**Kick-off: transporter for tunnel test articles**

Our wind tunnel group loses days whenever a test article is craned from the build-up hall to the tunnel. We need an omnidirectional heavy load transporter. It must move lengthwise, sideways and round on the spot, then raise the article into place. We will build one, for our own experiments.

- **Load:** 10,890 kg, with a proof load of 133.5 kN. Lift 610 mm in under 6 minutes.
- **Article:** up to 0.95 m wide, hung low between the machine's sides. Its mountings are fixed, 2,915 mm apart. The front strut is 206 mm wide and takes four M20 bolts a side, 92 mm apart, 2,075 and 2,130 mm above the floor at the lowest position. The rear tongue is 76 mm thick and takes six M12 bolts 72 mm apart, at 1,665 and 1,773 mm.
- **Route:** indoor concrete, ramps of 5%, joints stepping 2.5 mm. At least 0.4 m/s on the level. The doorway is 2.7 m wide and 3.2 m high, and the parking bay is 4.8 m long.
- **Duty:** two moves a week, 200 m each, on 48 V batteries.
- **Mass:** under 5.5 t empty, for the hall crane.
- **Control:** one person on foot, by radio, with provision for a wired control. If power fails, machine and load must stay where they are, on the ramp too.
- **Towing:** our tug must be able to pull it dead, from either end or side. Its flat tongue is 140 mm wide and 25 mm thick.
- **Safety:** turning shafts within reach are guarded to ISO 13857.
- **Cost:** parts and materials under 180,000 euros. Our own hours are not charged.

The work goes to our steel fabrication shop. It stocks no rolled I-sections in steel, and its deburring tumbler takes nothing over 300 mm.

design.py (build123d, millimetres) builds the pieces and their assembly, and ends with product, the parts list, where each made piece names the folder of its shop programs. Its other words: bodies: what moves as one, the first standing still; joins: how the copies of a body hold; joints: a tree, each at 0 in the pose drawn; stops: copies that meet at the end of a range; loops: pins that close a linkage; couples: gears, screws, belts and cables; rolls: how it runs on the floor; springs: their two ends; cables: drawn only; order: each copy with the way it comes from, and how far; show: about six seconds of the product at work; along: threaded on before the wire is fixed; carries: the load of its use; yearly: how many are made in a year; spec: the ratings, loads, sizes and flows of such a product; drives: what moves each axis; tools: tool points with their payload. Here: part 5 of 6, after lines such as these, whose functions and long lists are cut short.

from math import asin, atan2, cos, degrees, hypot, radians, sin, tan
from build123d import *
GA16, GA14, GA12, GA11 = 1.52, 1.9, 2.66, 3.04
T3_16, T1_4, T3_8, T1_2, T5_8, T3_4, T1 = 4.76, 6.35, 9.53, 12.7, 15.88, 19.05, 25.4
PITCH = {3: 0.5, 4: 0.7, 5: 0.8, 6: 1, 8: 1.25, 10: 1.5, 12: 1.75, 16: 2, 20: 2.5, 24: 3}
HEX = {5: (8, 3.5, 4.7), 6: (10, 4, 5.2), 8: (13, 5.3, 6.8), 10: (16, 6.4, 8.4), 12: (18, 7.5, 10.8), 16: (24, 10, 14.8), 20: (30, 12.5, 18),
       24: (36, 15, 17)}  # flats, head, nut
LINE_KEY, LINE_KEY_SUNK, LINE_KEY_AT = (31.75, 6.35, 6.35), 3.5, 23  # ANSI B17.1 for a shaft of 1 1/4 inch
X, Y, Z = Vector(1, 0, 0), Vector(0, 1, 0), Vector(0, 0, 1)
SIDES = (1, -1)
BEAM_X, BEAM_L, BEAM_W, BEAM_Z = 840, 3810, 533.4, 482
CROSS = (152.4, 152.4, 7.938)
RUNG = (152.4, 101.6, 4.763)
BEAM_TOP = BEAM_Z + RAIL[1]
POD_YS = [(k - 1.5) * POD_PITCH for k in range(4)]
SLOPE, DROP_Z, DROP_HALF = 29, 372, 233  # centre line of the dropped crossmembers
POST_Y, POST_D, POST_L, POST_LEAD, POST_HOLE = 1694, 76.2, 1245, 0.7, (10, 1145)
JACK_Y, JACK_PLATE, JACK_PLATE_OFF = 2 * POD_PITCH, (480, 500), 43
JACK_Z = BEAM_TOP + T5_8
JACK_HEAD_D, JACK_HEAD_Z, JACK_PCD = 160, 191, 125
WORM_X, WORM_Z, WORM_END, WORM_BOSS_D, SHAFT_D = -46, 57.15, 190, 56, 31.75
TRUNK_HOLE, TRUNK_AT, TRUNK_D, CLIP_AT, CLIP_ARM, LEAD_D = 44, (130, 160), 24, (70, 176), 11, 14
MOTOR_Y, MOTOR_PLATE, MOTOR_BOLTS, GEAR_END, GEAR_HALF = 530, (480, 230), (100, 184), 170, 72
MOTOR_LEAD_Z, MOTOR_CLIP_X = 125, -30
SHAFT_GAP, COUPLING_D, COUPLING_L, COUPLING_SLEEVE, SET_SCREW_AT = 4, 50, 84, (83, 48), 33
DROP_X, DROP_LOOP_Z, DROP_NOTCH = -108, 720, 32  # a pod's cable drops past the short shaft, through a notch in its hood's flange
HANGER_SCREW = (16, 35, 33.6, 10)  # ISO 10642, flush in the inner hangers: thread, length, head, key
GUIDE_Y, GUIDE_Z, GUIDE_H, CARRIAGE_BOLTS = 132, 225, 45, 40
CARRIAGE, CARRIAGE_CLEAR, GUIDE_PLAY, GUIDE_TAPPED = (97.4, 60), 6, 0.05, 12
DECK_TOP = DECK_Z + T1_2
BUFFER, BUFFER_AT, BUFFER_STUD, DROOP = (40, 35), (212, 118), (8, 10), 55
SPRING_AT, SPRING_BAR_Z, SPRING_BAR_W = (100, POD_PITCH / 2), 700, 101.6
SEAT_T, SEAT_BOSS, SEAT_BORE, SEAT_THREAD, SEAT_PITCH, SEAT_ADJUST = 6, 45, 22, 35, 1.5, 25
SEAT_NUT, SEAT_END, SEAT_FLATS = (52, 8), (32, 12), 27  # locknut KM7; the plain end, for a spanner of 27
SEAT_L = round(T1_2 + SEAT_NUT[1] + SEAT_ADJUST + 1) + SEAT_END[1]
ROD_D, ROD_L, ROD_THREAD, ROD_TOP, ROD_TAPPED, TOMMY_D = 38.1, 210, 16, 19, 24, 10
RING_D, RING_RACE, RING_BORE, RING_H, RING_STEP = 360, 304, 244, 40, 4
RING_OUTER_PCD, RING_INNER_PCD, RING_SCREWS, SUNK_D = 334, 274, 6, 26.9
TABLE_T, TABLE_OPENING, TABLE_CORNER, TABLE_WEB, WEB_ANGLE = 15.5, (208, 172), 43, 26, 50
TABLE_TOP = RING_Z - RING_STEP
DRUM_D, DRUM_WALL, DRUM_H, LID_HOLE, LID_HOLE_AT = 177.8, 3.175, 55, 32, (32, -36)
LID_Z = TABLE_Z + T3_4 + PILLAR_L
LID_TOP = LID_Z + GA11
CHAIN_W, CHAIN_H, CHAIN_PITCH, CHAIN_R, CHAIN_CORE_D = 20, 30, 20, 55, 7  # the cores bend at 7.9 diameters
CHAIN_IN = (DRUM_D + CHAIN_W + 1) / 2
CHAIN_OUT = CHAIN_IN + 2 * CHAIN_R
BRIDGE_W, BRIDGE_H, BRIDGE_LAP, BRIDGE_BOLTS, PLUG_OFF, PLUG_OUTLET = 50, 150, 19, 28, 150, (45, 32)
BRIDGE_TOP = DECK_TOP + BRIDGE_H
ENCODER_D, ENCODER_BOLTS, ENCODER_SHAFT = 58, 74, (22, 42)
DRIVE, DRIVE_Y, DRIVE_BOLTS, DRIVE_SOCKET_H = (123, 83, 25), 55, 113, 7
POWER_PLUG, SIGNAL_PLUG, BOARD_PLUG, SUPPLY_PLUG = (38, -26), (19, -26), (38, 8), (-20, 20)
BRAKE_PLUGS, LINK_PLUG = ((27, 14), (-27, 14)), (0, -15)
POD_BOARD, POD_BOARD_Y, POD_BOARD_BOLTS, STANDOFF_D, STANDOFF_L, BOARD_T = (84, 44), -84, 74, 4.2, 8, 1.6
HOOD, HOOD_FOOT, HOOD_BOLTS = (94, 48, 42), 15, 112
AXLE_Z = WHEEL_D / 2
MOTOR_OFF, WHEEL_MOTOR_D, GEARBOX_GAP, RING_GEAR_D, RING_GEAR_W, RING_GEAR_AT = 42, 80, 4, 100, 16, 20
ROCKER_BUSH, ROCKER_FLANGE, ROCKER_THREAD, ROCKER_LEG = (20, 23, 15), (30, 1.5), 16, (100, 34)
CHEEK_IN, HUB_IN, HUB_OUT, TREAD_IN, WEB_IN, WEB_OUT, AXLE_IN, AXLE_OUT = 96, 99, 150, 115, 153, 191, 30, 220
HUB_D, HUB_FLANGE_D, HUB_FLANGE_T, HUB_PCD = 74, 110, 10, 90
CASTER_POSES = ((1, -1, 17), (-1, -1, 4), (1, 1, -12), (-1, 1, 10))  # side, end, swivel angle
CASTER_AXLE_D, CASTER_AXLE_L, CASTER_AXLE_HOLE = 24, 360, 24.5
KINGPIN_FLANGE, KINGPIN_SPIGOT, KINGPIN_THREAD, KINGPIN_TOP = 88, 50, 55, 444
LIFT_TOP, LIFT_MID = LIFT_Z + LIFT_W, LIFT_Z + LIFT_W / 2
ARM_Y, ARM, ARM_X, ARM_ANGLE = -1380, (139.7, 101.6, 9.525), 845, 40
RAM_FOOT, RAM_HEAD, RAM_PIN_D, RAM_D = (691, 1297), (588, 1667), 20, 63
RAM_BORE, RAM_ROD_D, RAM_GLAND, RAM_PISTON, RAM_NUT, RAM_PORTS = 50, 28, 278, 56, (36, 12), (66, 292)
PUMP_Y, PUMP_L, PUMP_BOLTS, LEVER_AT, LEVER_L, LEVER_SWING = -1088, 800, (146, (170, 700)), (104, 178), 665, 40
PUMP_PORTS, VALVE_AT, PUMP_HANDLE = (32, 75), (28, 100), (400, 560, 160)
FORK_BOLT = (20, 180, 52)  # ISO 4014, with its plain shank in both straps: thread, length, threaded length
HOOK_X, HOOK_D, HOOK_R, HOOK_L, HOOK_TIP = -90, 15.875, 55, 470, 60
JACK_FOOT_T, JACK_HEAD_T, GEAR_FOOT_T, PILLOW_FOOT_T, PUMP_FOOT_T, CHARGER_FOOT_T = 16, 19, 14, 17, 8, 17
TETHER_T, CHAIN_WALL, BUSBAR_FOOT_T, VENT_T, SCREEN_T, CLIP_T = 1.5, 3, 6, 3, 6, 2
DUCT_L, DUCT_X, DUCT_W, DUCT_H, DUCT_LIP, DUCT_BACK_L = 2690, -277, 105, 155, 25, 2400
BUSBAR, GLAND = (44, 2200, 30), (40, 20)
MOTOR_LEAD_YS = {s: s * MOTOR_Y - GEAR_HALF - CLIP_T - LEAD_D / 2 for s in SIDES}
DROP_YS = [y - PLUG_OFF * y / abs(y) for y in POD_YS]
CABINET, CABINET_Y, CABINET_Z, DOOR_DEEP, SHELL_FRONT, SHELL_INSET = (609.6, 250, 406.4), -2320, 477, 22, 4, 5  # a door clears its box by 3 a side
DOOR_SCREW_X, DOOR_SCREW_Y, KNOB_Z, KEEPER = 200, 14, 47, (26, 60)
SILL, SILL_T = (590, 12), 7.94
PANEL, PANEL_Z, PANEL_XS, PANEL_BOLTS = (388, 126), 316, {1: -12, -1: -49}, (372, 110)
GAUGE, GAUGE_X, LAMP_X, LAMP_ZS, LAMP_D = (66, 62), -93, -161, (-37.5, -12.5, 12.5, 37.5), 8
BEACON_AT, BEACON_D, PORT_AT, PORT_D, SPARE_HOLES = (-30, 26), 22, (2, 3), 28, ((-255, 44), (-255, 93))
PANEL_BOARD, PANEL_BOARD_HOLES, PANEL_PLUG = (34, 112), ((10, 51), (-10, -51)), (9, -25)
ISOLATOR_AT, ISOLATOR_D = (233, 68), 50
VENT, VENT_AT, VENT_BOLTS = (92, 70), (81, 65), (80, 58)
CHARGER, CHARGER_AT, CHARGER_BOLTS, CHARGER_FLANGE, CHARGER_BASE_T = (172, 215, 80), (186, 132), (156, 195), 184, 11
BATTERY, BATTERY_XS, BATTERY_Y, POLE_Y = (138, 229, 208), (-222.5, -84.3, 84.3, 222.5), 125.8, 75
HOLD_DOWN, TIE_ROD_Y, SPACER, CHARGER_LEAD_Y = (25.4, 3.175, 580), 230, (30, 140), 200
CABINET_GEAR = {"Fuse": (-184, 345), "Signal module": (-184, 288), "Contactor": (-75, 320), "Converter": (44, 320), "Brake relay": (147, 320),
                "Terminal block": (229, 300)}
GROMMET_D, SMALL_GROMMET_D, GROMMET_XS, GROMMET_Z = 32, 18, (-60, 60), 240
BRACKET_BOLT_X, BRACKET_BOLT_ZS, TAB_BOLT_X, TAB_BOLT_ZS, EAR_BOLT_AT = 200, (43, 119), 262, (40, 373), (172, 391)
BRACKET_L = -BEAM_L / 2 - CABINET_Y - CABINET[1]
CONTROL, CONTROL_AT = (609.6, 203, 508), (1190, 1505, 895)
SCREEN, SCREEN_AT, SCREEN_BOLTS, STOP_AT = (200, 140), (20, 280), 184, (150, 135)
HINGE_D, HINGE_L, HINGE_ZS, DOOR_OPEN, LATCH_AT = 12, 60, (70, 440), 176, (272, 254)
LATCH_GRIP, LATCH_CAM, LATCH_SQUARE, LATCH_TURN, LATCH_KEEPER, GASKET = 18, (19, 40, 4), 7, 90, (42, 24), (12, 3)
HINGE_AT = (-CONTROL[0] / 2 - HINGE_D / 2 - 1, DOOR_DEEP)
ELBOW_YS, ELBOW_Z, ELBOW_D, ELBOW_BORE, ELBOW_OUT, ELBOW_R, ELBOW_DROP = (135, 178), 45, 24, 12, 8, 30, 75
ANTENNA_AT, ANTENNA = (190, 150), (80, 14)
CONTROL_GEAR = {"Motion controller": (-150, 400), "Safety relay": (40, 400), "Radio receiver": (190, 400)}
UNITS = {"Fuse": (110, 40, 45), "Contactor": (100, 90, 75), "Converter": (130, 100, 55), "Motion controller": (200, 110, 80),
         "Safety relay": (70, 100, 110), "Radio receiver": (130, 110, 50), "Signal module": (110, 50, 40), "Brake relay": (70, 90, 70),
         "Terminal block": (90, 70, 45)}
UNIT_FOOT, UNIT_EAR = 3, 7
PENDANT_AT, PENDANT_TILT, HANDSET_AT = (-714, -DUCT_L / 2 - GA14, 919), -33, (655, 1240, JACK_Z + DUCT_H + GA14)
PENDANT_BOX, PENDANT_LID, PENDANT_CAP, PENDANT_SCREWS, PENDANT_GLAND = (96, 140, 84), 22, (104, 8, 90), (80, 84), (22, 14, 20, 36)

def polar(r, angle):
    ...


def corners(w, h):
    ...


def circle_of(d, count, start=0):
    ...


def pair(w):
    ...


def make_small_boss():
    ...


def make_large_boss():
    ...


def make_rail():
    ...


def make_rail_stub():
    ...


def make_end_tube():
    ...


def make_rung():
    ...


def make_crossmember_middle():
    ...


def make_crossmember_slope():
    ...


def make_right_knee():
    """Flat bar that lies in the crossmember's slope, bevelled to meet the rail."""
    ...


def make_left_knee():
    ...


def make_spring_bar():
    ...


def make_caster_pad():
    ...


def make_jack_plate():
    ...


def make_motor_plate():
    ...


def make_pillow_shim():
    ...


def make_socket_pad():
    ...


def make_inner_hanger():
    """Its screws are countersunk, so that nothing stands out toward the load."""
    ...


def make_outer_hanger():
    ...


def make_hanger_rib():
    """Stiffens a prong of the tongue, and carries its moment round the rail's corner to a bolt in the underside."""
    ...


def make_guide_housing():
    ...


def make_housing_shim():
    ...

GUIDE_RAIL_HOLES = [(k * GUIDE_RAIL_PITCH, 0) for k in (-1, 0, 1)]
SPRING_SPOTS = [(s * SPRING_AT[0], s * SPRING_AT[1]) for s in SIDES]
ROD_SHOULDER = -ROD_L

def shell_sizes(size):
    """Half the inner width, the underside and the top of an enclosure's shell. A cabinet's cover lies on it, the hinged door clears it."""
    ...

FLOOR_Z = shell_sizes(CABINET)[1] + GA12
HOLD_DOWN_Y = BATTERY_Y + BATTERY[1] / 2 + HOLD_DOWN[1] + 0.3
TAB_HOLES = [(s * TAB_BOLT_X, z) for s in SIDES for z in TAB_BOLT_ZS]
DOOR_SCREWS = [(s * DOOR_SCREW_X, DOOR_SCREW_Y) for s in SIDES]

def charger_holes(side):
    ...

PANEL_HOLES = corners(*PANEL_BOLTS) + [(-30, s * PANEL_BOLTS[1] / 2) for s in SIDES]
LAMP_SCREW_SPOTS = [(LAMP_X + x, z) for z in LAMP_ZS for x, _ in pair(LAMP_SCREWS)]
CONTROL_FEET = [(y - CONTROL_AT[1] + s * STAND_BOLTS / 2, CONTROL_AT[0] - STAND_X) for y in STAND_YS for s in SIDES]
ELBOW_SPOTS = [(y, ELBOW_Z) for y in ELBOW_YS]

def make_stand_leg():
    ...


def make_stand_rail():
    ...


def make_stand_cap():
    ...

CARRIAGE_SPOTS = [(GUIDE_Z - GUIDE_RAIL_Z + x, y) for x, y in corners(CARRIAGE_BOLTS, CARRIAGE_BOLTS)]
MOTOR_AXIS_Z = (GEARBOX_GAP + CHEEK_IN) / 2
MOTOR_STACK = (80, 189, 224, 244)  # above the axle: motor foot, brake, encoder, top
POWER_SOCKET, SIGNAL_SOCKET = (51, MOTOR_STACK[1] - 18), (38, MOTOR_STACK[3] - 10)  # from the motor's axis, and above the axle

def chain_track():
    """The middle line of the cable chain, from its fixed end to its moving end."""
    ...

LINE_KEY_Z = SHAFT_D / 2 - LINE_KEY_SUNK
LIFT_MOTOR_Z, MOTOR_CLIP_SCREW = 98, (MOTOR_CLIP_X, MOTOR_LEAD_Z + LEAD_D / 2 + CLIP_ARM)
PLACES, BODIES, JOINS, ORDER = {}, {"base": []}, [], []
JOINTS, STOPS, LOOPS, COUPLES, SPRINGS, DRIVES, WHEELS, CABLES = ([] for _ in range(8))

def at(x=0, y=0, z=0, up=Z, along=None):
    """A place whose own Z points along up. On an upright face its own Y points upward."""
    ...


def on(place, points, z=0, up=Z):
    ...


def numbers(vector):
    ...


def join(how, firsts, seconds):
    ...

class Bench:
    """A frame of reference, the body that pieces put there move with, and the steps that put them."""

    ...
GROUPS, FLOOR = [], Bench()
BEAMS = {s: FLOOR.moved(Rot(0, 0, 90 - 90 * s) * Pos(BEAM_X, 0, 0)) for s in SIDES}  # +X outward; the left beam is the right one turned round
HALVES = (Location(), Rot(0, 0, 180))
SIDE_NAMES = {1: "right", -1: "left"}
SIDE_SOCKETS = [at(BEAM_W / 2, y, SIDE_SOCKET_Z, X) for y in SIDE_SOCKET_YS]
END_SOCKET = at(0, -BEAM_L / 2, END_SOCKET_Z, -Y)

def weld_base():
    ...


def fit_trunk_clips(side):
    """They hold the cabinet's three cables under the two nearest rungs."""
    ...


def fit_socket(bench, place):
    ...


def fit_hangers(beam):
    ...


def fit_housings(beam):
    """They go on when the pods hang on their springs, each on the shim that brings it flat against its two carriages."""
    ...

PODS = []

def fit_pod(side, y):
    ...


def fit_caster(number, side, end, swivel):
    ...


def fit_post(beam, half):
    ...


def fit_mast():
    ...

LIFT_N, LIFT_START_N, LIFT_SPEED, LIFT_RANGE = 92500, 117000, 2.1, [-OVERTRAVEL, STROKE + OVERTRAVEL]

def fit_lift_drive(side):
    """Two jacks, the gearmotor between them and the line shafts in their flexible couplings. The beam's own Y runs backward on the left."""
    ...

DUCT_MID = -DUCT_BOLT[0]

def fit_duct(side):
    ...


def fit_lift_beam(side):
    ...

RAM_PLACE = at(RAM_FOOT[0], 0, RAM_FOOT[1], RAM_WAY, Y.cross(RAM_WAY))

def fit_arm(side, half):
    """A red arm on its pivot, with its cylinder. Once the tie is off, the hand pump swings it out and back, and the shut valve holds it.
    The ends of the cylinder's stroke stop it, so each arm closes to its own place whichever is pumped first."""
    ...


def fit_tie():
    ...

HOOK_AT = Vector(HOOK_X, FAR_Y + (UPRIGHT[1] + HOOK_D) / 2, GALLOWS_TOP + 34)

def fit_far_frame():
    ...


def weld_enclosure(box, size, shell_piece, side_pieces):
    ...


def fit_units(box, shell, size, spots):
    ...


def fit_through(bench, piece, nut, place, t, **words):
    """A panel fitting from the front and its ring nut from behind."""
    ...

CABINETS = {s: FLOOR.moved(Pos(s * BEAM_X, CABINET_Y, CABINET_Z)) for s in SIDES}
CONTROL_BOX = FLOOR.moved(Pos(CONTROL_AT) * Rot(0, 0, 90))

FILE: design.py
def fit_cabinet(side):
    seat, hand = CABINETS[side], SIDE_NAMES[side].title()
    beam_end = at(0, CABINET[1] + BRACKET_L - T1_4, 0, -Y)
    for piece in ("Right bracket", "Left bracket"):
        seat.put(piece, at(0, CABINET[1]), -Y)
    seat.put("Bolt M12x20", on(beam_end, [(s * BRACKET_BOLT_X, z) for s in SIDES for z in BRACKET_BOLT_ZS]))
    ears = [(s * EAR_BOLT_AT[0], EAR_BOLT_AT[1]) for s in SIDES]
    seat.put("Bolt M12x20", on(beam_end, ears))
    seat.put("Nut M12", on(beam_end, ears, -T1_4, -Z))
    box = seat.aside()
    shell, walls = weld_enclosure(box, CABINET, "Cabinet shell", ["Cabinet side"] * 2)
    box.clinch(4, on(at(), DOOR_SCREWS, shell_sizes(CABINET)[2] - GA12, -Z), shell)
    sill = box.put("Sill", at(0, GA14 + SILL_T, FLOOR_Z, -Y), -Y, weld=shell)
    box.put("Battery spacer", at(0, BATTERY_Y - 20, FLOOR_Z), path=[80 * Z, -300 * Y], weld=shell)
    join("glue", box.put("Sill foam", at(0, GA14 + SILL_T, FLOOR_Z + SILL[1] / 2, Y), travel=20), sill)
    for s, wall in zip(SIDES, walls):
        join("glue", box.put("Side foam", at(s * shell_sizes(CABINET)[0], BATTERY_Y + 55, BATTERY[2] / 2, -X * s)), wall)
        vent = at(s * (shell_sizes(CABINET)[0] + GA12), *VENT_AT, X * s)
        box.clinch(3, on(vent, corners(*VENT_BOLTS), -GA12, -Z), wall)
        box.put("Vent", vent)
        box.put("Button screw M3x8", on(vent, corners(*VENT_BOLTS), VENT_T))
    box.put("Stud M5x25", on(at(), charger_holes(side), FLOOR_Z, -Z), path=[70 * Z, -300 * Y], press=shell)
    box.unit(dict.fromkeys(("Charger", "Charger base", "Charger inlet"), "base"), at(side * CHARGER_AT[0], CHARGER_AT[1], SHELL_INSET, -Z))
    box.put("Nut M5", on(at(), charger_holes(side), SHELL_INSET - CHARGER_FOOT_T, -Z))
    join("snap", box.put("Small grommet", at(0, CHARGER_LEAD_Y, SHELL_INSET, -Z)), shell)
    join("snap", box.put("Grommet", [at(x, CABINET[1], GROMMET_Z, Y) for x in GROMMET_XS]), shell)
    fit_units(box, shell, CABINET, CABINET_GEAR)
    seat.mount(box, "cabinet", -Y)
    seat.put("Button screw M10x25", on(at(0, CABINET[1] - GA12, 0, -Y), TAB_HOLES))
    seat.put("Locknut M10", on(at(0, CABINET[1] + T1_4, 0, Y), TAB_HOLES))
    isolator = at(*ISOLATOR_AT, shell_sizes(CABINET)[2])
    seat.unit({"Isolator": "base", "Isolator knob": "base"}, isolator)
    seat.put("Isolator nut", isolator * at(0, 0, -GA12, -Z), path=[-60 * Z, -200 * Y])
    for x in BATTERY_XS:
        seat.put("Battery", at(x, BATTERY_Y, FLOOR_Z), path=[(SILL[1] + 7) * Z, -300 * Y])
    clamp_z = FLOOR_Z + BATTERY[2] + HOLD_DOWN[1]
    seat.put("Hold down", at(0, HOLD_DOWN_Y, clamp_z, -Z), path=[42 * Z, -300 * Y])
    seat.put("Tie rod M8x240", at(0, TIE_ROD_Y, clamp_z + 14), -Z)
    seat.put("Locknut M8", at(0, TIE_ROD_Y, clamp_z), path=[18 * Z, -300 * Y])
    seat.put("Locknut M8", at(0, TIE_ROD_Y, SHELL_INSET, -Z))
    front = seat.aside(at(PANEL_XS[side], 0, PANEL_Z, -Y))
    plate = front.put(f"{hand} panel", at())
    board = at(LAMP_X, 0, GA16 - STANDOFF_L - BOARD_T)
    front.put("Standoff M3x8", on(at(LAMP_X), PANEL_BOARD_HOLES, GA16, -Z), Z, press=plate)
    front.put("Light pipe", [at(LAMP_X, z, GA16) for z in LAMP_ZS], press=plate)
    front.put("Button screw M3x6", on(at(), LAMP_SCREW_SPOTS, GA16))
    front.put("Panel board", board, -Z)
    front.put("Cap screw M3x6", on(board, PANEL_BOARD_HOLES, 0, -Z))
    join("glue", front.put("Gauge", at(GAUGE_X, 0, GA16)), plate)
    if side > 0:
        fit_through(front, "Beacon", "Lamp nut", at(*BEACON_AT, GA16), GA16)
    else:
        fit_through(front, "Service port", "Port nut", at(*PORT_AT, GA16), GA16)
    door = seat.aside()
    door.clinch(3, on(at(PANEL_XS[side], 0, PANEL_Z, -Y), PANEL_HOLES, -GA14, -Z), door.put(f"{hand} door", at()))
    door.mount(front, "front panel", -Y)
    door.put("Button screw M3x6", on(at(PANEL_XS[side], 0, PANEL_Z, -Y), PANEL_HOLES, GA16))
    seat.mount(door, "cover", -Y)
    seat.put("Button screw M4x8", on(at(), DOOR_SCREWS, CABINET[2]))
    seat.put("Door knob", at(0, 0, KNOB_Z, -Y))


def fit_control_box():
    seat, (half, _, top) = CONTROL_BOX, shell_sizes(CONTROL)
    box = seat.aside()
    shell, (far, near) = weld_enclosure(box, CONTROL, "Control shell", ("Control side", "Hinge side"))
    keeper = box.put("Door keeper", at(half - LATCH_KEEPER[0] / 2, LATCH_GRIP, LATCH_AT[1] - LATCH_CAM[1] + 8, -Y), weld=far)
    hinges = [at(*HINGE_AT, z) for z in HINGE_ZS]
    box.put("Hinge pin", hinges, -X, weld=near)
    for y, z in ELBOW_SPOTS:
        fit_through(box, "Conduit elbow", "Lamp nut", at(-half - GA12, y, z, -X), GA12, travel=30)
    fit_units(box, shell, CONTROL, CONTROL_GEAR)
    fit_through(box, "Antenna", "Lamp nut", at(*ANTENNA_AT, top), GA12, travel=25)
    seat.mount(box, "control box")
    seat.put("Bolt M8x12", on(at(), CONTROL_FEET, FLOOR_Z))
    door = seat.aside(body="door")
    pan, screen = door.put("Control door", at()), at(SCREEN_AT[0], 0, SCREEN_AT[1], -Y)
    door.put("Hinge socket", hinges, -X, weld=pan)
    door.clinch(4, on(screen, pair(SCREEN_BOLTS), -GA14, -Z), pan)
    join("glue", door.put("Door gasket", at(0, GA14, CONTROL[2] / 2, Y)), pan)
    fit_through(door, "Stop button", "Lamp nut", at(STOP_AT[0], 0, STOP_AT[1], -Y), GA14)
    latch = at(LATCH_AT[0], 0, LATCH_AT[1], -Y)
    lock = door.unit({"Latch housing": "door", "Latch knob": "latch"}, latch)
    door.put("Lamp nut", latch * at(0, 0, -GA14, -Z))
    seat.mount(door, "control door", turn={"at": seat.point(*HINGE_AT, 0), "axis": seat.way(-Z), "angle": 90})
    hung, turning, reach_in = seat.moved(body="door"), seat.moved(body="latch"), [20 * Y, Vector(SCREEN_AT[0] - LATCH_AT[0], 0, 40), -100 * Y]
    cam = turning.put("Latch cam", latch * Pos(0, 0, -LATCH_GRIP), path=reach_in)
    turning.put("Button screw M5x12", latch * at(0, 0, -LATCH_GRIP - LATCH_CAM[2], -Z), path=reach_in)
    hung.put("Screen", screen)
    hung.put("Button screw M4x10", on(screen, pair(SCREEN_BOLTS), SCREEN_T))
    seat.joint("door", "hinge", "base", (*HINGE_AT, HINGE_ZS[0]), -Z, range=[0, DOOR_OPEN], after={"latch": LATCH_TURN}, holds_by=[cam, keeper])
    seat.moved(latch).joint("latch", "hinge", "door", (0, 0, 0), -Z, range=[0, LATCH_TURN], holds_by=lock)
    STOPS.extend({"joint": "latch", "at": end, "between": lock} for end in (0, LATCH_TURN))


PENDANT = at(*PENDANT_AT, -Y) * Rot(0, 0, PENDANT_TILT)

weld_base()
for side_ in SIDES:
    fit_trunk_clips(side_)
    fit_hangers(BEAMS[side_])
    for y_ in POD_YS:
        fit_pod(side_, y_)
    fit_housings(BEAMS[side_])
    for place_ in SIDE_SOCKETS:
        fit_socket(BEAMS[side_], place_)
for number_, pose_ in enumerate(CASTER_POSES, 1):
    fit_caster(number_, *pose_)
for half_ in HALVES:
    fit_socket(FLOOR, half_ * END_SOCKET)
    for side_ in SIDES:
        fit_post(BEAMS[side_], half_)
FLOOR.joint("lift", "slide", "base", (BEAM_X, -POST_Y, LIFT_MID), Z, range=LIFT_RANGE)
LIFT_MOTORS = [fit_lift_drive(side) for side in SIDES]
DRIVES.append({"joint": "lift", "by": LIFT_MOTORS[0], "rated": len(LIFT_MOTORS) * LIFT_N, "peak": len(LIFT_MOTORS) * LIFT_START_N, "speed": LIFT_SPEED,
               "brake": True})
for side_ in SIDES:
    fit_duct(side_)
    fit_lift_beam(side_)
JAWS = [fit_arm(side, half) for side, half in zip(SIDES, HALVES)]
fit_tie()
fit_far_frame()
fit_mast()
for side_ in SIDES:
    fit_cabinet(side_)
fit_control_box()
PENDANT_PARTS = FLOOR.unit(dict.fromkeys(("Pendant box", "Pendant rocker", "Pendant stop"), "base"), PENDANT, path=[-10 * Y, 300 * X])
join("magnet", PENDANT_PARTS[0], "Duct end-3")
HANDSET_PARTS = FLOOR.unit(dict.fromkeys(("Handset", "Handset stick", "Handset stop", "Handset key"), "base"), at(*HANDSET_AT), -X)
join("rests", HANDSET_PARTS[0], "Duct lid-1")


# ================================================================ cables and hoses, inside the covers
# Rails, the same in each of the two cabinets:
#   48 V, 200 A (105 A at rated thrust, 190 A for seconds): four 12 V 55 Ah batteries in series > fuse > isolator > contactor > 35 mm2 trunk > busbar in the wireway.
#     Each outlet of the busbar has its own fuse. The charger gives 15 A through a branch fuse; its mains inlet earths its case, and
#     its studs the cabinet. A fused tap ahead of the contactor feeds the converter (6 A) and the battery gauge. All return to the bank's minus pole.
#   24 V, 10 A: converter > terminal block > control cable > the busbar's terminals, for boards, encoders, signal module and controller.
#   safe 24 V, 5 A: terminal block > the brake relay's contacts > the contactor's coil, and back through the control cable to this side's eight wheel brakes.
#   5 V, 0.5 A: on each pod board, for the pod's two motor encoders.
# Loads and their cables:
#   pod drive (2 x 13 A, 2 x 24 A peak): hybrid cable from the busbar to the pod's plug, then three chain cores: 48 V plus and minus
#     of 6 mm2 each, and one with 24 V, safe 24 V, CAN and the stop channels;
#   wheel motor: a channel of the pod drive, power lead; its encoder: the same channel, signal lead; these and the brake lead are fast
#     to the gearmotor, and are plugged on top of the drum's lid;
#   wheel brake (safe 24 V, 0.5 A): a switch on the pod board, brake lead; the pod board hangs on the drive by the link cable;
#   steering encoder: 24 V and CAN, its lead to the pod's plug;
#   lift motor with its drive, brake and limits (37 A, 56 A to start): hybrid cable from the busbar;
#   panel lamps and beacon: outputs of the signal module, which is on CAN at the terminal block; service port: 24 V and CAN from the terminal block;
#   lift pendant: its lead to the left busbar; wired hand control: the coiled tether to the left busbar;
#   motion controller, screen and radio receiver: control box, on the right busbar; the receiver's antenna stands outside, on its coaxial lead;
#   the cross cable joins the two terminal blocks, and takes CAN and the stop channels to and from the left side.
# Stops: the buttons on control box and pendant and the radio stop, two channels in series > safety relay > busbar > every drive's safe torque off,
#   and > control cable > terminal blocks > the coils of both brake relays. These drop the contactors and the brakes' supply, whatever the controller does.
# Drive-away interlock: each charger's contact opens while its inlet is live > interlock lead > terminal block. Both lie in series with the stop
#   channels, so the contactors and brakes stay off until both cords are pulled and the safety relay is reset. The chargers feed the banks ahead of the contactors.
def cable(d, *stations, finish="black rubber", bend=5):
    """A cable through corners, rounded to bend diameters where the legs allow. A bench gives frame and body for the corners after it."""
    spots, bodies = [], []
    for station in stations:
        if isinstance(station, Bench):
            bench = station
        else:
            spots.append(Vector(bench.point(*station)))
            bodies.append(bench.body)
    legs = [b - a for a, b in zip(spots, spots[1:])]
    ways = [leg.normalized() for leg in legs]
    needs = [0] + [tan(radians(a.get_angle(b)) / 2) for a, b in zip(ways, ways[1:])] + [0]
    room = [leg.length / max(a + b, 0.001) for leg, a, b in zip(legs, needs, needs[1:])]
    through = [(bodies[0], spots[0], ways[0])]
    for k in range(1, len(legs)):
        reach = needs[k] * min(bend * d, room[k - 1], room[k])
        through += [(bodies[k], spots[k] - ways[k - 1] * reach, ways[k - 1]), (bodies[k], spots[k] + ways[k] * reach, ways[k])]
    through.append((bodies[-1], spots[-1], ways[-1]))
    kept = [here for here, after in zip(through, through[1:]) if (here[1] - after[1]).length > 2] + through[-1:]
    CABLES.append({"d": d, "finish": finish, "through": [[body, numbers(spot), numbers(way)] for body, spot, way in kept]})


BUSBAR_TOP, UNDER_RUNGS = JACK_Z + GA14 + BUSBAR[2], BEAM_TOP - RUNG[1] - CLIP_T - TRUNK_D / 2
IN, OUT = -1, 1  # the left and right terminal strip of a unit
ORANGE, GREEN, PLUS = "#e0741c plastic", "#3f9a4a plastic", "#c8161d plastic"


def from_busbar(y, z):
    """Up from the busbar and out through a gland."""
    return [(DUCT_MID, y, BUSBAR_TOP), (DUCT_MID, y, JACK_Z + z), (DUCT_X + DUCT_W + GLAND[1], y, JACK_Z + z)]


def wire_pod(beam, y, seat, slide, table, tilt):
    drop, outlet_z = DROP_YS[POD_YS.index(y)], BRIDGE_TOP + PLUG_OUTLET[1]
    deck, turning, lid = seat.moved(body=slide), seat.moved(body=table), seat.moved(Rot(0, 0, WEB_ANGLE), table)
    cable(LEAD_D, beam, *from_busbar(drop, DUCT_H / 2), (DROP_X, drop, JACK_Z + DUCT_H / 2), (DROP_X, drop, DROP_LOOP_Z), (140, drop, DROP_LOOP_Z),
          beam.moved(body=slide), (140, drop, outlet_z), (PLUG_OUTLET[0], drop, outlet_z), bend=6)  # the loop takes up the pod's travel
    track, under_plug, socket_z = chain_track(), BRIDGE_TOP - 25, LID_TOP + DRIVE[2] + DRIVE_SOCKET_H
    on_drive = lambda x, y, z: [(x, DRIVE_Y + y, z), (x, DRIVE_Y + y, socket_z)]
    for k, finish in zip((-1, 0, 1), (PLUS, "black rubber", "#7c8083 plastic")):
        rise = k * CHAIN_CORE_D
        z, x = DECK_TOP + CHAIN_H / 2 + 1.5 + rise, -rise * 1.1
        chain = [(*tuple(track.position_at(n / 24))[:2], z) for n in range(25)]
        over = DECK_TOP + 65 + 1.3 * rise
        cable(CHAIN_CORE_D, deck, (x, 4 - PLUG_OFF, under_plug), (x, 4 - PLUG_OFF, over), (-100, -115, over), (*polar(CHAIN_OUT - 10, 219), z + 10 + 0.3 * rise),
              (*polar(CHAIN_OUT, 236), z), *chain, turning, (*polar(CHAIN_IN + 10, 203 + 4 * k), z), (*polar(CHAIN_IN + 20 + 5 * k, 188 + 5 * k), LID_TOP + 31),
              lid, (-76, DRIVE_Y + SUPPLY_PLUG[1] + rise * 1.4, LID_TOP + 73), *on_drive(SUPPLY_PLUG[0], SUPPLY_PLUG[1] + rise * 1.4, LID_TOP + 73), finish=finish)
    encoder_z, loop_z = BRIDGE_TOP + 22, BRIDGE_TOP - 55
    cable(5, deck, (-ENCODER_D / 2 - 14, 0, encoder_z), (-75, 0, encoder_z), (-75, -110, BRIDGE_TOP + 3), (-45, -PLUG_OFF - 7, loop_z), (0, -PLUG_OFF - 7, loop_z),
          (0, -PLUG_OFF - 7, under_plug))

    def through_lid(s, dx, dy, top):
        return [(s * (LID_HOLE_AT[0] + dx), LID_HOLE_AT[1] + dy, z) for z in (LID_Z - 11, LID_TOP + 6, top)]

    def to_board(x, y):
        return [(x, POD_BOARD_Y + y, z) for z in (under_hood, LID_Z + STANDOFF_L + BOARD_T)]

    power_z, signal_z, link_z, under_hood = (LID_TOP + z for z in (63, 56, 82, HOOD[2] - 8))
    power_ways = ([(39, -30, 394)], [(-37, 31, 379), (-39, -30, 394)])
    signal_ways = ([(-24, -20, 394)], [(30, 14, 392), (22, -33, 404)])
    brake_ways = ([(28, -47, 398)], [(-17, 16, 403), (-31, -14, 412), (-31, -45, 410)])
    for s, half, plug, power, signal, brake in zip(SIDES, HALVES, BRAKE_PLUGS, power_ways, signal_ways, brake_ways):
        motor, (x, y) = seat.moved(half, tilt), (MOTOR_AXIS_Z, -MOTOR_OFF)
        cable(8, motor, (x, y + POWER_SOCKET[0], AXLE_Z + POWER_SOCKET[1]), (x, y + POWER_SOCKET[0], TABLE_TOP + 8), lid, *power, *through_lid(s, 6, 4, power_z),
              *on_drive(s * POWER_PLUG[0], POWER_PLUG[1], power_z), finish=ORANGE)
        z = AXLE_Z + SIGNAL_SOCKET[1]
        cable(5, motor, (x - SIGNAL_SOCKET[0], y, z), (-8, y, z), lid, *signal, *through_lid(-s, -8, 3, signal_z),
              *on_drive(-s * SIGNAL_PLUG[0], SIGNAL_PLUG[1], signal_z), finish=GREEN)
        spot = Vector(x, y, AXLE_Z + MOTOR_STACK[2]) + Vector(*polar(33.5, 135))
        cable(4, motor, spot, spot + Z * 30, lid, *brake, *through_lid(s, 0, -9, under_hood), *to_board(*plug))
    cable(6, lid, *on_drive(*BOARD_PLUG, link_z)[::-1], (30, -8, link_z), (0, -42, link_z), (0, -42, under_hood), *to_board(*LINK_PLUG))


def terminal(box, name, x, z, strip, up=0):
    """A point on a terminal strip of a unit on an enclosure's back wall."""
    w, _, deep = UNITS[name]
    return Vector(x + strip * (w / 2 - 4 * UNIT_EAR), box[1] - GA12 - deep - 4, z + up)


def in_cabinet(name, strip, up=0):
    return terminal(CABINET, name, *CABINET_GEAR[name], strip, up)


def out_to(spot, y):
    """A terminal and the corner in front of it."""
    return [spot, (spot.X, y, spot.Z)]


def link(box, d, start, end, y, **words):
    cable(d, box, *out_to(start, y), *out_to(end, y)[::-1], **words)


def wire_cabinet(side):
    box, top = CABINETS[side], FLOOR_Z + BATTERY[2]
    for k, (a, b) in enumerate(zip(BATTERY_XS, BATTERY_XS[1:])):
        y = BATTERY_Y + POLE_Y * (-1) ** k
        cable(10, box, (a + 8, y, top + 8), (b - 8, y, top + 8))
    first, last = [(x, BATTERY_Y - POLE_Y, top + 14) for x in (BATTERY_XS[0], BATTERY_XS[-1])]
    cable(10, box, first, (*first[:2], CABINET_GEAR["Fuse"][1]), *out_to(in_cabinet("Fuse", IN), 150)[::-1], finish=PLUS)
    x, y = ISOLATOR_AT
    studs = shell_sizes(CABINET)[2] - 55
    cable(10, box, *out_to(in_cabinet("Fuse", OUT, 6), 90), (-60, 70, 305), (x - 12, y, 305), (x - 12, y, studs), finish=PLUS)
    cable(10, box, (x + 12, y, studs), (x + 12, y, 285), (120, 85, 285), *out_to(in_cabinet("Contactor", OUT, -18), 95)[::-1], finish=PLUS)
    link(box, 4, in_cabinet("Contactor", OUT, 10), in_cabinet("Converter", IN, 10), 145, finish=PLUS)  # the fused 48 V tap
    x, y, pole_z = *last[:2], top + 7
    cable(4, box, *out_to(in_cabinet("Converter", IN, -20), 168), (40, 168, pole_z + 40), (x - 90, y + 20, pole_z + 4), (x - 50, y, pole_z), (x - 8, y, pole_z))
    link(box, 6, in_cabinet("Converter", OUT, 20), in_cabinet("Terminal block", IN, 18), 140)  # 24 V
    link(box, 6, in_cabinet("Terminal block", IN, 2), in_cabinet("Brake relay", OUT, -8), 150)  # 24 V and the stop channels in, safe 24 V back
    link(box, 4, in_cabinet("Brake relay", IN, 26), in_cabinet("Contactor", OUT, 24), 150)  # the contactor's coil
    link(box, 5, in_cabinet("Terminal block", IN, -18), in_cabinet("Signal module", OUT, -4), 155)  # 24 V and CAN
    ends = ([(-12, 140, 275), *out_to(in_cabinet("Fuse", OUT, -7), 140)[::-1]], [(20, 135, pole_z + 2), (x, 135, pole_z + 2), (x, y + 35, pole_z), (x, y + 8, pole_z)])
    for dy, end, finish in zip((2, -2), ends, (PLUS, "black rubber")):
        lead_y = CHARGER_LEAD_Y + dy
        cable(3.6, box, (side * (CHARGER_AT[0] - CHARGER[0] / 2), lead_y, -28), (0, lead_y, -28), (0, lead_y, 195), *end, finish=finish)
    dx, y = side * 3.6, CHARGER_LEAD_Y
    cable(3.6, box, (side * (CHARGER_AT[0] - CHARGER[0] / 2), y, -17), (dx, y, -17), (dx, y, 205), (dx, 182, 250), (150, 176, 252),
          *out_to(in_cabinet("Terminal block", IN, -8), 170)[::-1], finish=ORANGE)  # the interlock

    # The cover's three leads are plugged, and long enough for it to be stood on the floor while they are pulled.
    front = [(in_cabinet("Signal module", IN, 6), (LAMP_X + PANEL_PLUG[0], STANDOFF_L + BOARD_T - GA16, PANEL_PLUG[1])),
             (in_cabinet("Converter", IN, 20), (GAUGE_X, 24 - GA16, 0)),  # the bank's 48 V, at the converter's input
             (in_cabinet("Signal module", OUT, 10), (BEACON_AT[0], 35 - GA16, BEACON_AT[1])) if side > 0 else
             (in_cabinet("Terminal block", OUT, 19), (PORT_AT[0], 25 - GA16, PORT_AT[1]))]
    for k, (start, spot) in enumerate(front):
        end, z, y = Vector(spot) + (PANEL_XS[side], 0, PANEL_Z), 388 - 8 * k, 118 + 6 * k
        slack = [(start.X - 25, y, z), (-270, y, z), (-270, 85, z), (180, 85, z), (180, 52, z), (end.X + 15, 52, z)]
        cable(4, box, *out_to(start, y), *slack, *out_to(end, 52)[::-1])

    # the trunk's two cores and the control cable: through the outer grommet, in clips under the rungs and up through the jack plate
    outer = side * GROMMET_XS[1]
    starts = ([*out_to(in_cabinet("Contactor", IN, -18), 110), (outer - 6, 60, GROMMET_Z + 10)],
              [last, (*last[:2], 268), (outer + 6, 100, 245)],
              [*out_to(in_cabinet("Terminal block", OUT, -18), 160), (outer, 140, GROMMET_Z + 16)])
    for start, d, dx, dz, finish in zip(starts, (10, 10, 7), (-6, 6, 0), (-2, -2, 8), (PLUS, "black rubber", "black rubber")):
        x, y, z = side * (BEAM_X - TRUNK_AT[0]) + dx, -JACK_Y - TRUNK_AT[1] - dz, UNDER_RUNGS + dz
        grommet, end = (outer + dx, GROMMET_Z + dz), (side * (BEAM_X + DUCT_MID) + 2 * dx, 40 - BUSBAR[1] / 2 + dz)
        cable(d, box, *start, (grommet[0], 175, grommet[1]), (grommet[0], CABINET[1] + 40, grommet[1]),
              FLOOR, (side * BEAM_X + dx, -BEAM_L / 2 - 30, z), (side * BEAM_X + dx, side * dx / 2 - 1495, z), (x, y - 85 + side * dx / 2, z), (x, y, z),
              (x, y, 900 + dz), (end[0], y + 95, 900 + dz), (*end, 900 + dz), (*end, BUSBAR_TOP), finish=finish)

    y, z = MOTOR_LEAD_YS[side], JACK_Z + MOTOR_LEAD_Z
    cable(LEAD_D, BEAMS[side], *from_busbar(y, MOTOR_LEAD_Z), (WORM_X - 4, y, z), (WORM_X + 56, y - 24, z), (WORM_X + 104, y - 24, z), bend=3.2)


def wire_across():
    """The cross cable sags from each cabinet's terminal block and passes under the near crossmember."""
    halves = []
    for s in SIDES:
        x, sag = -s * GROMMET_XS[1], DROP_Z - CROSS[1] / 2 - 11
        inside = (*out_to(in_cabinet("Terminal block", OUT, 2), 118), (x, 118, GROMMET_Z), (x, CABINET[1], GROMMET_Z), (x, CABINET[1] + 75, GROMMET_Z))
        halves.append([(CABINETS[s], spot) for spot in inside]
                      + [(FLOOR, (s * x, y, z)) for x, y, z in ((760, -1990, 455), (565, -1965, 455), (500, -1950, 345), (300, -1930, sag), (150, -1870, sag))])
    cable(17, *[part for station in halves[0] + halves[1][::-1] for part in station], bend=9)

def wire_control_box():
    box, door, (half, _, top) = CONTROL_BOX, CONTROL_BOX.moved(body="door"), shell_sizes(CONTROL)
    unit = lambda name, strip, up=0: terminal(CONTROL, name, *CONTROL_GEAR[name], strip, up)
    bend_x, low, high = -half - GA12 - ELBOW_OUT - ELBOW_R, JACK_Z + 8, 915
    for (y, z), d, off, end in zip(ELBOW_SPOTS, (9, 7), (12, 0), (unit("Motion controller", OUT, -20), unit("Safety relay", IN, -20))):
        start, behind = (DUCT_MID + 6 - off, BUSBAR[1] / 2 - 40), JACK_Y + 92 + off
        cable(d, BEAMS[1], (*start, BUSBAR_TOP), (*start, high), (start[0], behind, high), (start[0] + 30, behind, low), (CONTROL_AT[0] - BEAM_X - y, behind, low),
              box, (bend_x, y, low - CONTROL_AT[2]), (bend_x, y, z), (end.X, y, z), (end.X, 60, 250), *out_to(end, 55)[::-1], bend=ELBOW_R / d)
    # The door's two leads pass its hinges in a hanging loop.
    for start, end, y in ((unit("Motion controller", OUT, 5), Vector(SCREEN_AT[0], 38, SCREEN_AT[1]), 75), (unit("Safety relay", OUT, -20), Vector(STOP_AT[0], 45, STOP_AT[1]), 66)):
        cable(6, box, *out_to(start, y - 30), (-200, y + 10, start.Z - 30), (-270, y + 10, start.Z - 30), (-270, y + 10, end.Z - 60),
              door, (-220, y, end.Z - 60), (-180, y, end.Z), *out_to(end, y)[::-1])
    link(box, 5, unit("Safety relay", OUT, 10), unit("Radio receiver", IN, 10), 62)
    link(box, 5, unit("Motion controller", OUT, 26), unit("Radio receiver", IN, 26), 50)
    x, y = ANTENNA_AT
    cable(4, box, *out_to(unit("Radio receiver", OUT, 20), 115), (x, 115, 468), (x, y, 468), (x, y, top - 20))


def wire_loose_leads():
    lift, pendant = FLOOR.moved(body="lift"), FLOOR.moved(PENDANT)

    def through_clip(s, inset):
        x, z, end = -BEAM_X - CLIP_AT[0], JACK_Z + CLIP_T + LEAD_D / 2, (-BEAM_X - DUCT_MID, s * (BUSBAR[1] / 2 - inset))
        return [(x, s * 1420, z), (x, s * 1245, z), (x, s * 1245, 930), (end[0], s * 1245, 930), (*end, 930), (*end, BUSBAR_TOP + 30), (*end, BUSBAR_TOP)]

    gland = Vector(-PENDANT_BOX[0] / 2 - PENDANT_GLAND[1], *PENDANT_GLAND[2:])
    cable(LEAD_D, pendant, gland, gland + (-55, 0, 5), FLOOR, (-815, -1440, 835), *through_clip(-1, 85), finish="#7c8083 plastic")

    # The spare tether for a wired hand control hangs in six turns on the hook. Its last turn pays out as the lift rises
    turns, rest = [], HOOK_AT.Z - HOOK_L - HOOK_R + 29
    for k in range(6):
        y, half, top, bottom = HOOK_AT.Y + HOOK_R + 14 * (k - 2.5), 44 + 6 * k, rest + 7 + 13 * k, 1760 - 12 * k
        turns += [(HOOK_X - half, y, bottom), (HOOK_X + half, y, bottom), (HOOK_X + half, y, top), (HOOK_X - half, y, top)]
    y = turns[-1][1]
    cable(LEAD_D, lift, *turns[1:], (-180, y, 1780), (-320, y, 1480), FLOOR, (-420, y - 20, 1190), (-600, y - 90, 905), (-690, 1440, 860),
          *through_clip(1, 40), bend=12)

    for s, half, sag in zip(SIDES, HALVES, (1290, 1215)):
        ram, port_z = FLOOR.moved(Pos(0, ARM_Y, 0) * half * RAM_PLACE, f"{SIDE_NAMES[s]} ram"), LIFT_TOP + PUMP_PORTS[1]
        for k, z in enumerate(RAM_PORTS):  # one hose opens the arm, and the other closes it
            x, lead = s * (BEAM_X + (k - 0.5) * PUMP_PORTS[0]), PUMP_Y - 60 - 22 * k
            cable(11, ram, (-RAM_D / 2 - 16, 0, z), (-RAM_D / 2 - 75, 0, z), lift, (s * (560 - 10 * k), ARM_Y + 85, sag + 90 * k), (s * 660, ARM_Y + 150 - 25 * k, sag + 90 * k),
                  (s * 700, lead - 45, port_z + 14 * k), (x, lead, port_z), (x, PUMP_Y, port_z))


for pod_ in PODS:
    wire_pod(*pod_)
for side_ in SIDES:
    wire_cabinet(side_)
wire_across()
wire_control_box()
wire_loose_leads()

# ================================================================ materials, finishes and what is bought
S355, S235, DC01, C45, CRMO, ALU = "structural steel S355", "mild steel S235", "steel DC01", "steel C45", "alloy steel 42CrMo4", "aluminium 6061-T6"
BLUE, YELLOW, LEMON, RED, GREY, DARK, BLACK = (f"{c} paint" for c in ("#2b66b8", "#dcc51e", "#dfe02c", "#ad1620", "#9da4a3", "#7c8083", "#17181a"))
ZINC, OXIDE = "zinc steel", "blackened steel"
MADE = [
    (S355, BLUE, "Rail, Rail stub, End tube, Rung, Crossmember middle, Crossmember slope, Right knee, Left knee, Spring bar, Socket pad, Pillow shim, "
                 "Pedestal base, Post socket, Pedestal gusset"),
    (S355, DARK, "Jack plate, Motor plate, Stand leg, Stand rail, Stand cap, Arm base, Arm skirt, Arm lug, Ram lug, Bar strap"),
    (S355, BLACK, "Socket base, Socket rib, Socket cap, Clevis plate, Clevis cheek"),
    (S355, YELLOW, "Caster pad, Inner hanger, Outer hanger, Hanger rib, Deck, Turntable, Rocker leg, Rocker plate, Cheek, Yoke, "
                   "Outer leg, Middle leg, Yoke apron, Kingpin"),
    (S235, YELLOW, "Guide housing, Inner housing, Housing lip, Slider, Slider cleat, Chain tray, Encoder bridge, Drum, Drum lid"),
    (S355, LEMON, "Top flange, Bottom flange, Lift web, End plate, Tie middle, Tie end, Tie flange, Tie cover, Lifting lug, Upright foot, Upright, Gallows post, "
                  "Gallows slope, Gallows arm, Gallows web, Hanging plate, Tube cap, Brace, Cross bar, Middle plate, Drop plate, Bar pad, Mast, Coil hook, "
                  "Upright sleeve"),
    (S355, "steel", "Small boss, Large boss"),
    (S235, ZINC, "Mast spacer, Housing shim, Pedestal shim, Sleeve shim, Axle shim, Rocker shim, Strap shim, Lid pillar, Window cover"),
    (S355, RED, "Arm leg, Leg sleeve, Arm slope, Arm neck, Arm cheek, Arm gusset, Jaw, Jaw horn, Jaw gusset"),
    (S355, ZINC, "Stop pin, Mast foot, Jack head"),
    (DC01, GREY, "Duct trough, Duct back, Duct end, Duct lid, Cabinet shell, Cabinet side, Right door, Left door, Control shell, Control side, "
                 "Hinge side, Control door"),
    (S235, GREY, "Sill, Door keeper, Battery spacer, Right bracket, Left bracket, Hold down"),
    (DC01, BLACK, "Right panel, Left panel, Board hood"),
    (C45, "steel", "Long shaft, Short shaft"),
    (C45, OXIDE, "Encoder spindle, Axle hub, Axle spacer, Bearing spacer, Wheel sleeve, Kingpin spacer"),
    (C45, ZINC, "Spring rod, Spring seat, Hub insert"),
    (CRMO, OXIDE, "Axle, Pivot pin"),
    (CRMO, YELLOW, "Swivel hub"),
    ("hardened shaft steel", "steel", "Post"),
    (ALU, "aluminium", "Guide sleeve"),
    ("phosphor bronze", "bronze", "Guide bush"),
    ("spring steel", RED, "Spring"),
    ("FR4", "green plastic", "Pod board, Panel board"),
    (S235, DARK, "Guard tube, Guard foot, Guard wall, Jack wall, Gearbox floor, Shaft floor"),
    (DC01, BLACK, "Jack hood, Gearbox hood, Shaft hood, Pod skirt"),
]
PIECES = {name: {"folder": name.lower().replace(" ", "_"), "material": material, "finish": finish} for material, finish, names in MADE for name in names.split(", ")}


def thread(male, d, start, end, pitch=None):
    return {"male": male, "d": d, "pitch": pitch or PITCH[d], "from": list(start), "to": list(end)}


def tapped(d, points, top, depth):
    return [thread(False, d, (*p, top), (*p, top - depth)) for p in points]


PIECES["Spring bar"]["threads"] = tapped(ROD_THREAD, pair(2 * SPRING_AT[0]), T3_4, T3_4)
PIECES["Deck"]["threads"] = [thread(False, SEAT_THREAD, (*spot, T1_2), (*spot, 0), SEAT_PITCH) for spot in SPRING_SPOTS]
PIECES["Spring seat"]["threads"] = [thread(True, SEAT_THREAD, (0, 0, -3), (0, 0, SEAT_END[1] - SEAT_L), SEAT_PITCH)]
PIECES["Spring rod"]["threads"] = [thread(True, ROD_THREAD, (0, 0, 3), (0, 0, ROD_TOP)), *tapped(ROD_THREAD, [(0, 0)], ROD_SHOULDER + ROD_TAPPED + 6, ROD_TAPPED + 6)]

STANDARDS = {"Bolt": "ISO4017", "Black bolt": "ISO4017", "Cap screw": "ISO4762", "Button screw": "ISO7380", "Nut": "ISO4032", "Black nut": "ISO4032",
             "Locknut": "ISO7040", "Washer": "ISO7089", "Dowel": "ISO2338", "Standoff": "STANDOFF", "Flat screw": "ISO10642", "Tie rod": "ROD", "Stud": "STUD",
             "Clinch nut": "CLINCH", "Set screw": "ISO4026", "Housing stud": "ROD", "Thread lock screw": "ISO4762"}
for name_ in PLACES:
    kind_, _, size_ = name_.rpartition(" ")
    if kind_ in STANDARDS:
        PIECES[name_] = {"bought": f"{STANDARDS[kind_]} {size_}", "finish": OXIDE if kind_.startswith(("Black", "Cap", "Button", "Flat", "Set")) else ZINC}


def buy(sold_as, material, parts, **words):
    """A bought unit: each of its pieces with finish and grams, and its threads if it has any."""
    for name, (finish, grams, *threads) in parts.items():
        PIECES[name] = {"bought": sold_as, "material": material, "finish": finish, "grams": grams, **words, **({"threads": threads[0]} if threads else {})}


def ring_nut(d, pitch=1.5):
    return [thread(False, d, (0, 0, 0), (0, 0, 5), pitch)]


def barrel(d, length, pitch=1.5):
    return [thread(True, d, (0, 0, 0), (0, 0, -length), pitch)]


PLASTIC = "black plastic"
buy("brushless hypoid gear motor 48 V 500 W 3000 rpm 80:1, 200 N m peak, with 24 V spring brake 1 N m and encoder, on flying leads with keyed plugs", "aluminium", {
    "Wheel gearbox": (DARK, 2900, tapped(8, circle_of(HUB_PCD, 4, 45), CHEEK_IN, 16)), "Gearbox output": ("steel", 1300),
    "Wheel motor": (BLACK, 2400), "Motor brake": (ZINC, 800), "Motor encoder": (PLASTIC, 120)})
buy("linear ball guide size 30, rail 240 tapped from below, with one sealed carriage of 38 kN and 530 N m, without preload", "steel", {
    "Guide rail": ("steel", 1080, tapped(8, GUIDE_RAIL_HOLES, GUIDE_TAPPED, GUIDE_TAPPED)), "Guide carriage": ("steel", 880, tapped(8, CARRIAGE_SPOTS, GUIDE_H, GUIDE_TAPPED))})
buy("polyurethane buffer 40 x 35, 95 Shore A, on a steel base with stud M8 x 10", "polyurethane", {"Buffer": ("black rubber", 75, barrel(*BUFFER_STUD, PITCH[8]))})
buy("locknut KM7 M35 x 1.5", "steel", {"Seat nut": ("steel", 53, [thread(False, SEAT_THREAD, (0, 0, 0), (0, 0, SEAT_NUT[1]), SEAT_PITCH)])})
buy("sealed four-point slewing ring bearing 244 x 360 x 44", "steel", {
    "Slewing ring outer": (OXIDE, 8300, tapped(12, circle_of(RING_OUTER_PCD, RING_SCREWS), RING_H, 25)),
    "Slewing ring inner": (OXIDE, 7900, tapped(12, circle_of(RING_INNER_PCD, RING_SCREWS), 25 - RING_STEP, 25))})
buy("drive wheel 254 x 63.5, 900 kg, polyurethane cast on a ductile iron core, keyed bore 25", "ductile iron", {
    "Wheel core": (OXIDE, 5600), "Wheel tread": ("#1b1b1c plastic", 1050)})
buy("caster wheel 305 x 63.5, 1200 kg, polyurethane cast on an aluminium core, bored for a 3208 bearing", "aluminium", {
    "Caster core": (DARK, 4100), "Caster tread": ("#1b1b1c plastic", 1580)})
for name_ in ("Wheel tread", "Caster tread"):
    PIECES[name_]["material"] = "polyurethane"
buy("shoulder screw ISO 7379 20 x 25, M16", "steel", {"Pivot screw": (OXIDE, 162, [thread(True, ROCKER_THREAD, (0, 0, -3), (0, 0, -22))])})
buy("flanged plain bush ISO 3547 20 x 23 x 16.5, steel-backed PTFE", "steel", {"Pivot bush": ("bronze", 16)})
buy("ball bearing 6206-2RS", "steel", {"Axle bearing outer": ("steel", 120), "Axle bearing inner": ("steel", 80)})
buy("double-row ball bearing 3208-2RS", "steel", {"Disc bearing outer": ("steel", 340), "Disc bearing inner": ("steel", 250)})
buy("taper roller bearing 32012 X with seal ring", "steel", {"Swivel bearing cup": ("steel", 250), "Swivel bearing cone": ("steel", 340)})
buy("internal circlip DIN 472 80 x 2.5", "spring steel", {"Circlip": (OXIDE, 22)}, flexible=True)
buy("locknut KM11 M55 x 2, self-locking", "steel", {"Kingpin nut": ("steel", 160, [thread(False, KINGPIN_THREAD, (0, 0, 0), (0, 0, 11), 2)])})
buy("hexagon bolt ISO 4014 M24 x 360, 10.9", "steel", {"Axle bolt": (ZINC, 1385, [thread(True, CASTER_AXLE_D, (0, 0, 73 - CASTER_AXLE_L), (0, 0, -CASTER_AXLE_L))])})
buy("hexagon bolt ISO 4014 M20 x 180, 8.8", "steel", {
    "Fork bolt": (ZINC, 500, [thread(True, FORK_BOLT[0], (0, 0, FORK_BOLT[2] - FORK_BOLT[1]), (0, 0, -FORK_BOLT[1]))])})
buy("countersunk socket screw ISO 10642 M16 x 35, 10.9", "steel", {
    "Hanger screw": (ZINC, 70, [thread(True, HANGER_SCREW[0], (0, 0, (HANGER_SCREW[0] - HANGER_SCREW[2]) / 2), (0, 0, -HANGER_SCREW[1]))])})
buy("nylon-insert nut DIN 985 M24", "steel", {"Axle nut": (ZINC, 90, [thread(False, CASTER_AXLE_D, (0, 0, 0), (0, 0, HEX[24][2]))])})
buy("parallel key DIN 6885 A 8 x 7 x 32", "steel", {"Key": ("steel", 13)})
buy("square key 1/4 x 1 1/4 inch with round ends", "steel", {"Line key": ("steel", 10)})
buy("curved-tooth gear coupling size 32, 60 N m, nylon sleeve, keyed bores 31.75", "steel", {
    "Coupling": (OXIDE, 1000, [thread(False, 6, (0, COUPLING_D / 2, s * SET_SCREW_AT), (0, LINE_KEY_Z + LINE_KEY[2], s * SET_SCREW_AT)) for s in SIDES])})
buy("cable chain 20 x 30, bend radius 55, for rotary use", "PA6", {"Cable chain": (PLASTIC, 200), "Chain end": (PLASTIC, 3)})
buy("keyed hybrid panel socket M28 with angled plug, 2 x 60 A and 10 signal pins", "aluminium", {"Pod plug": (DARK, 220, barrel(PORT_D, 20))})
buy("absolute hollow-shaft encoder 58 mm, 24 V CANopen, with clamp collar", "aluminium", {"Steering encoder": ("aluminium", 260), "Encoder shaft": ("steel", 50)})
buy("two-channel brushless motor drive 48 V 2 x 30 A, CAN, safe torque off", "aluminium", {"Pod drive": (BLACK, 450)})
buy("worm gear lead screw jack 100 kN, 24:1, 50 x 12 screw, stroke 610, self-locking, with stop collar", "steel", {
    "Jack body": ("#3b4152 paint", 19000), "Jack screw": (OXIDE, 14500, tapped(12, circle_of(JACK_PCD, 4, 45), JACK_HEAD_Z, JACK_HEAD_T)), "Jack worm": ("steel", 2500)})
buy("bevel gear motor 48 V 1.5 kW 1750 rpm 7:1, with CAN drive, 150% starting torque, adjustable overload trip, brake, encoder and travel limits", "steel", {
    "Lift gearbox": (DARK, 14000, [thread(False, 6, *[(MOTOR_CLIP_X, y - GEAR_HALF, MOTOR_CLIP_SCREW[1]) for y in (0, 14)])]),
    "Lift gearbox shaft": ("steel", 2100), "Lift motor": (DARK, 24000)})
buy("protective cap 56 x 115 for the free worm end of a screw jack", "steel", {"Worm cap": (OXIDE, 180)})
buy("pillow block bearing 31.75 bore with clamp collar and two open end covers", "cast iron", {"Pillow block": (DARK, 1200), "Pillow insert": ("steel", 480)})
buy("double-acting hydraulic cylinder actuator 50 bore, 70 stroke, 200 bar, with clevis ends, the rod's threaded and locked by a nut", "steel", {"Ram barrel": (BLACK, 5200), "Ram rod": (BLACK, 1700)})
buy("hydraulic hand pump 200 bar with 4 litre tank, relief valve and closed-centre four-way valve", "steel", {
    "Hand pump": ("#e8e8e6 paint", 11800), "Pump lever": ("#d22a1c paint", 1200)})
buy("sealed lead-acid battery 12 V 55 Ah with terminal boots", "ABS", {"Battery": (PLASTIC, 17000)})
buy("self-adhesive foam rubber pad 70 x 150 x 8", "foam rubber", {"Side foam": ("black rubber", 11)})
buy("self-adhesive foam rubber strip 570 x 10 x 2", "foam rubber", {"Sill foam": ("black rubber", 2)})
buy("sealed battery charger 48 V 15 A, with fused and earthed mains inlet and a two-pole drive-away interlock contact", "aluminium", {
    "Charger": (DARK, 3400), "Charger base": (PLASTIC, 490), "Charger inlet": (PLASTIC, 10)})
buy("battery isolator switch 48 V 300 A, lockable", "PA6", {"Isolator": (PLASTIC, 260, barrel(ISOLATOR_D, 30)), "Isolator knob": ("#c8161d plastic", 50)})
buy("ring nut M50 x 1.5", "PA6", {"Isolator nut": (PLASTIC, 12, ring_nut(ISOLATOR_D))})
buy("ring nut M22 x 1.5", "PA6", {"Lamp nut": (PLASTIC, 3, ring_nut(BEACON_D))})
buy("ring nut M28 x 1.5", "PA6", {"Port nut": (PLASTIC, 4, ring_nut(PORT_D))})
buy("ring nut M32 x 1.5", "PA6", {"Gland nut": (PLASTIC, 5, ring_nut(GROMMET_D))})
buy("cable gland M32 x 1.5 for a cable of 14", "PA6", {"Cable gland": (PLASTIC, 35, barrel(GROMMET_D, 10))})
buy("conduit elbow M22 x 1.5 with cord grip", "steel", {"Conduit elbow": (ZINC, 220, barrel(BEACON_D, 10))})
buy("low-profile antenna 433 to 915 MHz, panel mount M22", "ABS", {"Antenna": (PLASTIC, 110, barrel(BEACON_D, 20))})
buy("quarter-turn latch M22 with wing knob and friction brake", "zinc", {
    "Latch housing": (BLACK, 35, barrel(BEACON_D, 14)), "Latch knob": (BLACK, 45, tapped(5, [(0, 0)], 12 - LATCH_GRIP, 15))})
buy("cam 40 x 4 for a quarter-turn latch", "steel", {"Latch cam": (ZINC, 25)})
buy("weld-on lift-off hinge 12 x 60, pin half", "steel", {"Hinge pin": (GREY, 34)})
buy("weld-on lift-off hinge 12 x 60, socket half", "steel", {"Hinge socket": (GREY, 22)})
buy("self-adhesive foam rubber gasket 12 x 3", "foam rubber", {"Door gasket": ("black rubber", 13)})
buy("pilot lamp 22 mm, blue LED 24 V 0.5 W", "PC", {"Beacon": ("#9db8ff plastic", 25, barrel(BEACON_D, 20))})
buy("panel socket M28 for the service pendant, 24 V 4 A", "PA6", {"Service port": (DARK, 40, barrel(PORT_D, 20))})
buy("emergency stop button 22 mm, two channels, 24 V 3 A", "PA6", {"Stop button": ("#c8161d plastic", 70, barrel(BEACON_D, 20))})
buy("battery gauge 48 V 0.5 W with adhesive gasket", "ABS", {"Gauge": ("#2fd39a plastic", 70)})
buy("press-in light pipe 8 mm", "PC", {"Light pipe": ("white plastic", 1)})
buy("operator screen 7 inch 24 V 6 W", "ABS", {"Screen": ("#2a2d36 plastic", 600)})
buy("vent grille with filter mat", "ABS", {"Vent": (PLASTIC, 25)})
buy("snap-in rubber grommet 32 x 26 x 2.7", "rubber", {"Grommet": ("black rubber", 4)})
buy("snap-in rubber grommet 32 x 26 x 1.9", "rubber", {"Duct grommet": ("black rubber", 3)})
buy("snap-in rubber grommet 32 x 26 x 3", "rubber", {"Lid grommet": ("black rubber", 5)})
buy("snap-in rubber grommet 18 x 12 x 2.7", "rubber", {"Small grommet": ("black rubber", 2)})
buy("snap-in rubber grommet 44 x 38 x 16", "rubber", {"Plate grommet": ("black rubber", 10)})
buy("rubber-lined cable clip DIN 3016, 14 x 15", "steel", {"Cable clip": (ZINC, 12)})
buy("rubber-lined cable clip DIN 3016, 24 x 15", "steel", {"Trunk clip": (ZINC, 17)})
buy("knurled thumb screw M8 x 12", "steel", {"Door knob": (PLASTIC, 20, barrel(8, 12, 1.25))})
buy("time-lag fuse 200 A 80 V in its holder, with a branch fuse 25 A", "PA6", {"Fuse": (PLASTIC, 200)})
buy("sealed contactor 48 V 300 A, 24 V coil, with a tap fused at 10 A", "PA6", {"Contactor": (PLASTIC, 900)})
buy("converter 48 V to 24 V 10 A", "aluminium", {"Converter": ("aluminium", 650)})
buy("terminal block, 16 ways, 24 V 10 A", "PA6", {"Terminal block": (DARK, 180)})
buy("two-channel relay with force-guided contacts, 24 V 8 A", "ABS", {"Brake relay": ("#e6c619 plastic", 220)})
buy("CAN output module 24 V, eight lamp outputs", "ABS", {"Signal module": (DARK, 130)})
buy("shrouded distribution busbar 48 V 250 A with fused outlets, and terminals for 24 V, safe 24 V, CAN and the stop channels", "copper", {"Busbar": (PLASTIC, 3600)})
buy("motion controller 24 V 12 W with tilt sensor, two CAN ports", "ABS", {"Motion controller": (DARK, 800)})
buy("two-channel safety relay 24 V 6 A", "ABS", {"Safety relay": ("#e6c619 plastic", 300)})
buy("radio receiver 24 V 3 W with safety stop output", "ABS", {"Radio receiver": (DARK, 450)})
buy("grease nipple DIN 71412 M6", "steel", {"Grease nipple": (ZINC, 3, barrel(6, 5, 1))})
buy("lift pendant 24 V with hold-to-run rocker and two-channel latching stop key, on a pot magnet of 300 N", "ABS", {
    "Pendant box": ("#d4d6d2 plastic", 900), "Pendant rocker": ("#a9a6b8 plastic", 10), "Pendant stop": ("#8c2f1c plastic", 10)})
buy("radio controller with three-axis joystick, emergency stop and key switch, own cell", "ABS", {
    "Handset": ("#e6d419 plastic", 840), "Handset stick": ("black rubber", 50), "Handset stop": ("#c8161d plastic", 25), "Handset key": (DARK, 35)})


def copies(name, piece):
    return [place * piece for place in PLACES[name]]


if __name__ == "__main__":
    assembly = Compound(children=[
        *copies("Rail", make_rail()),  # Rail
        *copies("Small boss", make_small_boss()),  # Small boss
        *copies("Large boss", make_large_boss()),  # Large boss
        *copies("Spring bar", make_spring_bar()),  # Spring bar
        *copies("Rung", make_rung()),  # Rung
        *copies("End tube", make_end_tube()),  # End tube
        *copies("Rail stub", make_rail_stub()),  # Rail stub
        *copies("Caster pad", make_caster_pad()),  # Caster pad
        *copies("Jack plate", make_jack_plate()),  # Jack plate
        *copies("Motor plate", make_motor_plate()),  # Motor plate
        *copies("Pillow shim", make_pillow_shim()),  # Pillow shim
        *copies("Socket pad", make_socket_pad()),  # Socket pad
        *copies("Crossmember slope", make_crossmember_slope()),  # Crossmember slope
        *copies("Right knee", make_right_knee()),  # Right knee
        *copies("Left knee", make_left_knee()),  # Left knee
        *copies("Crossmember middle", make_crossmember_middle()),  # Crossmember middle
        *copies("Stand leg", make_stand_leg()),  # Stand leg
        *copies("Stand rail", make_stand_rail()),  # Stand rail
        *copies("Stand cap", make_stand_cap()),  # Stand cap
        *copies("Inner hanger", make_inner_hanger()),  # Inner hanger
        *copies("Outer hanger", make_outer_hanger()),  # Outer hanger
        *copies("Hanger rib", make_hanger_rib()),  # Hanger rib
        *copies("Housing shim", make_housing_shim()),  # Housing shim
        *copies("Guide housing", make_guide_housing()),  # Guide housing
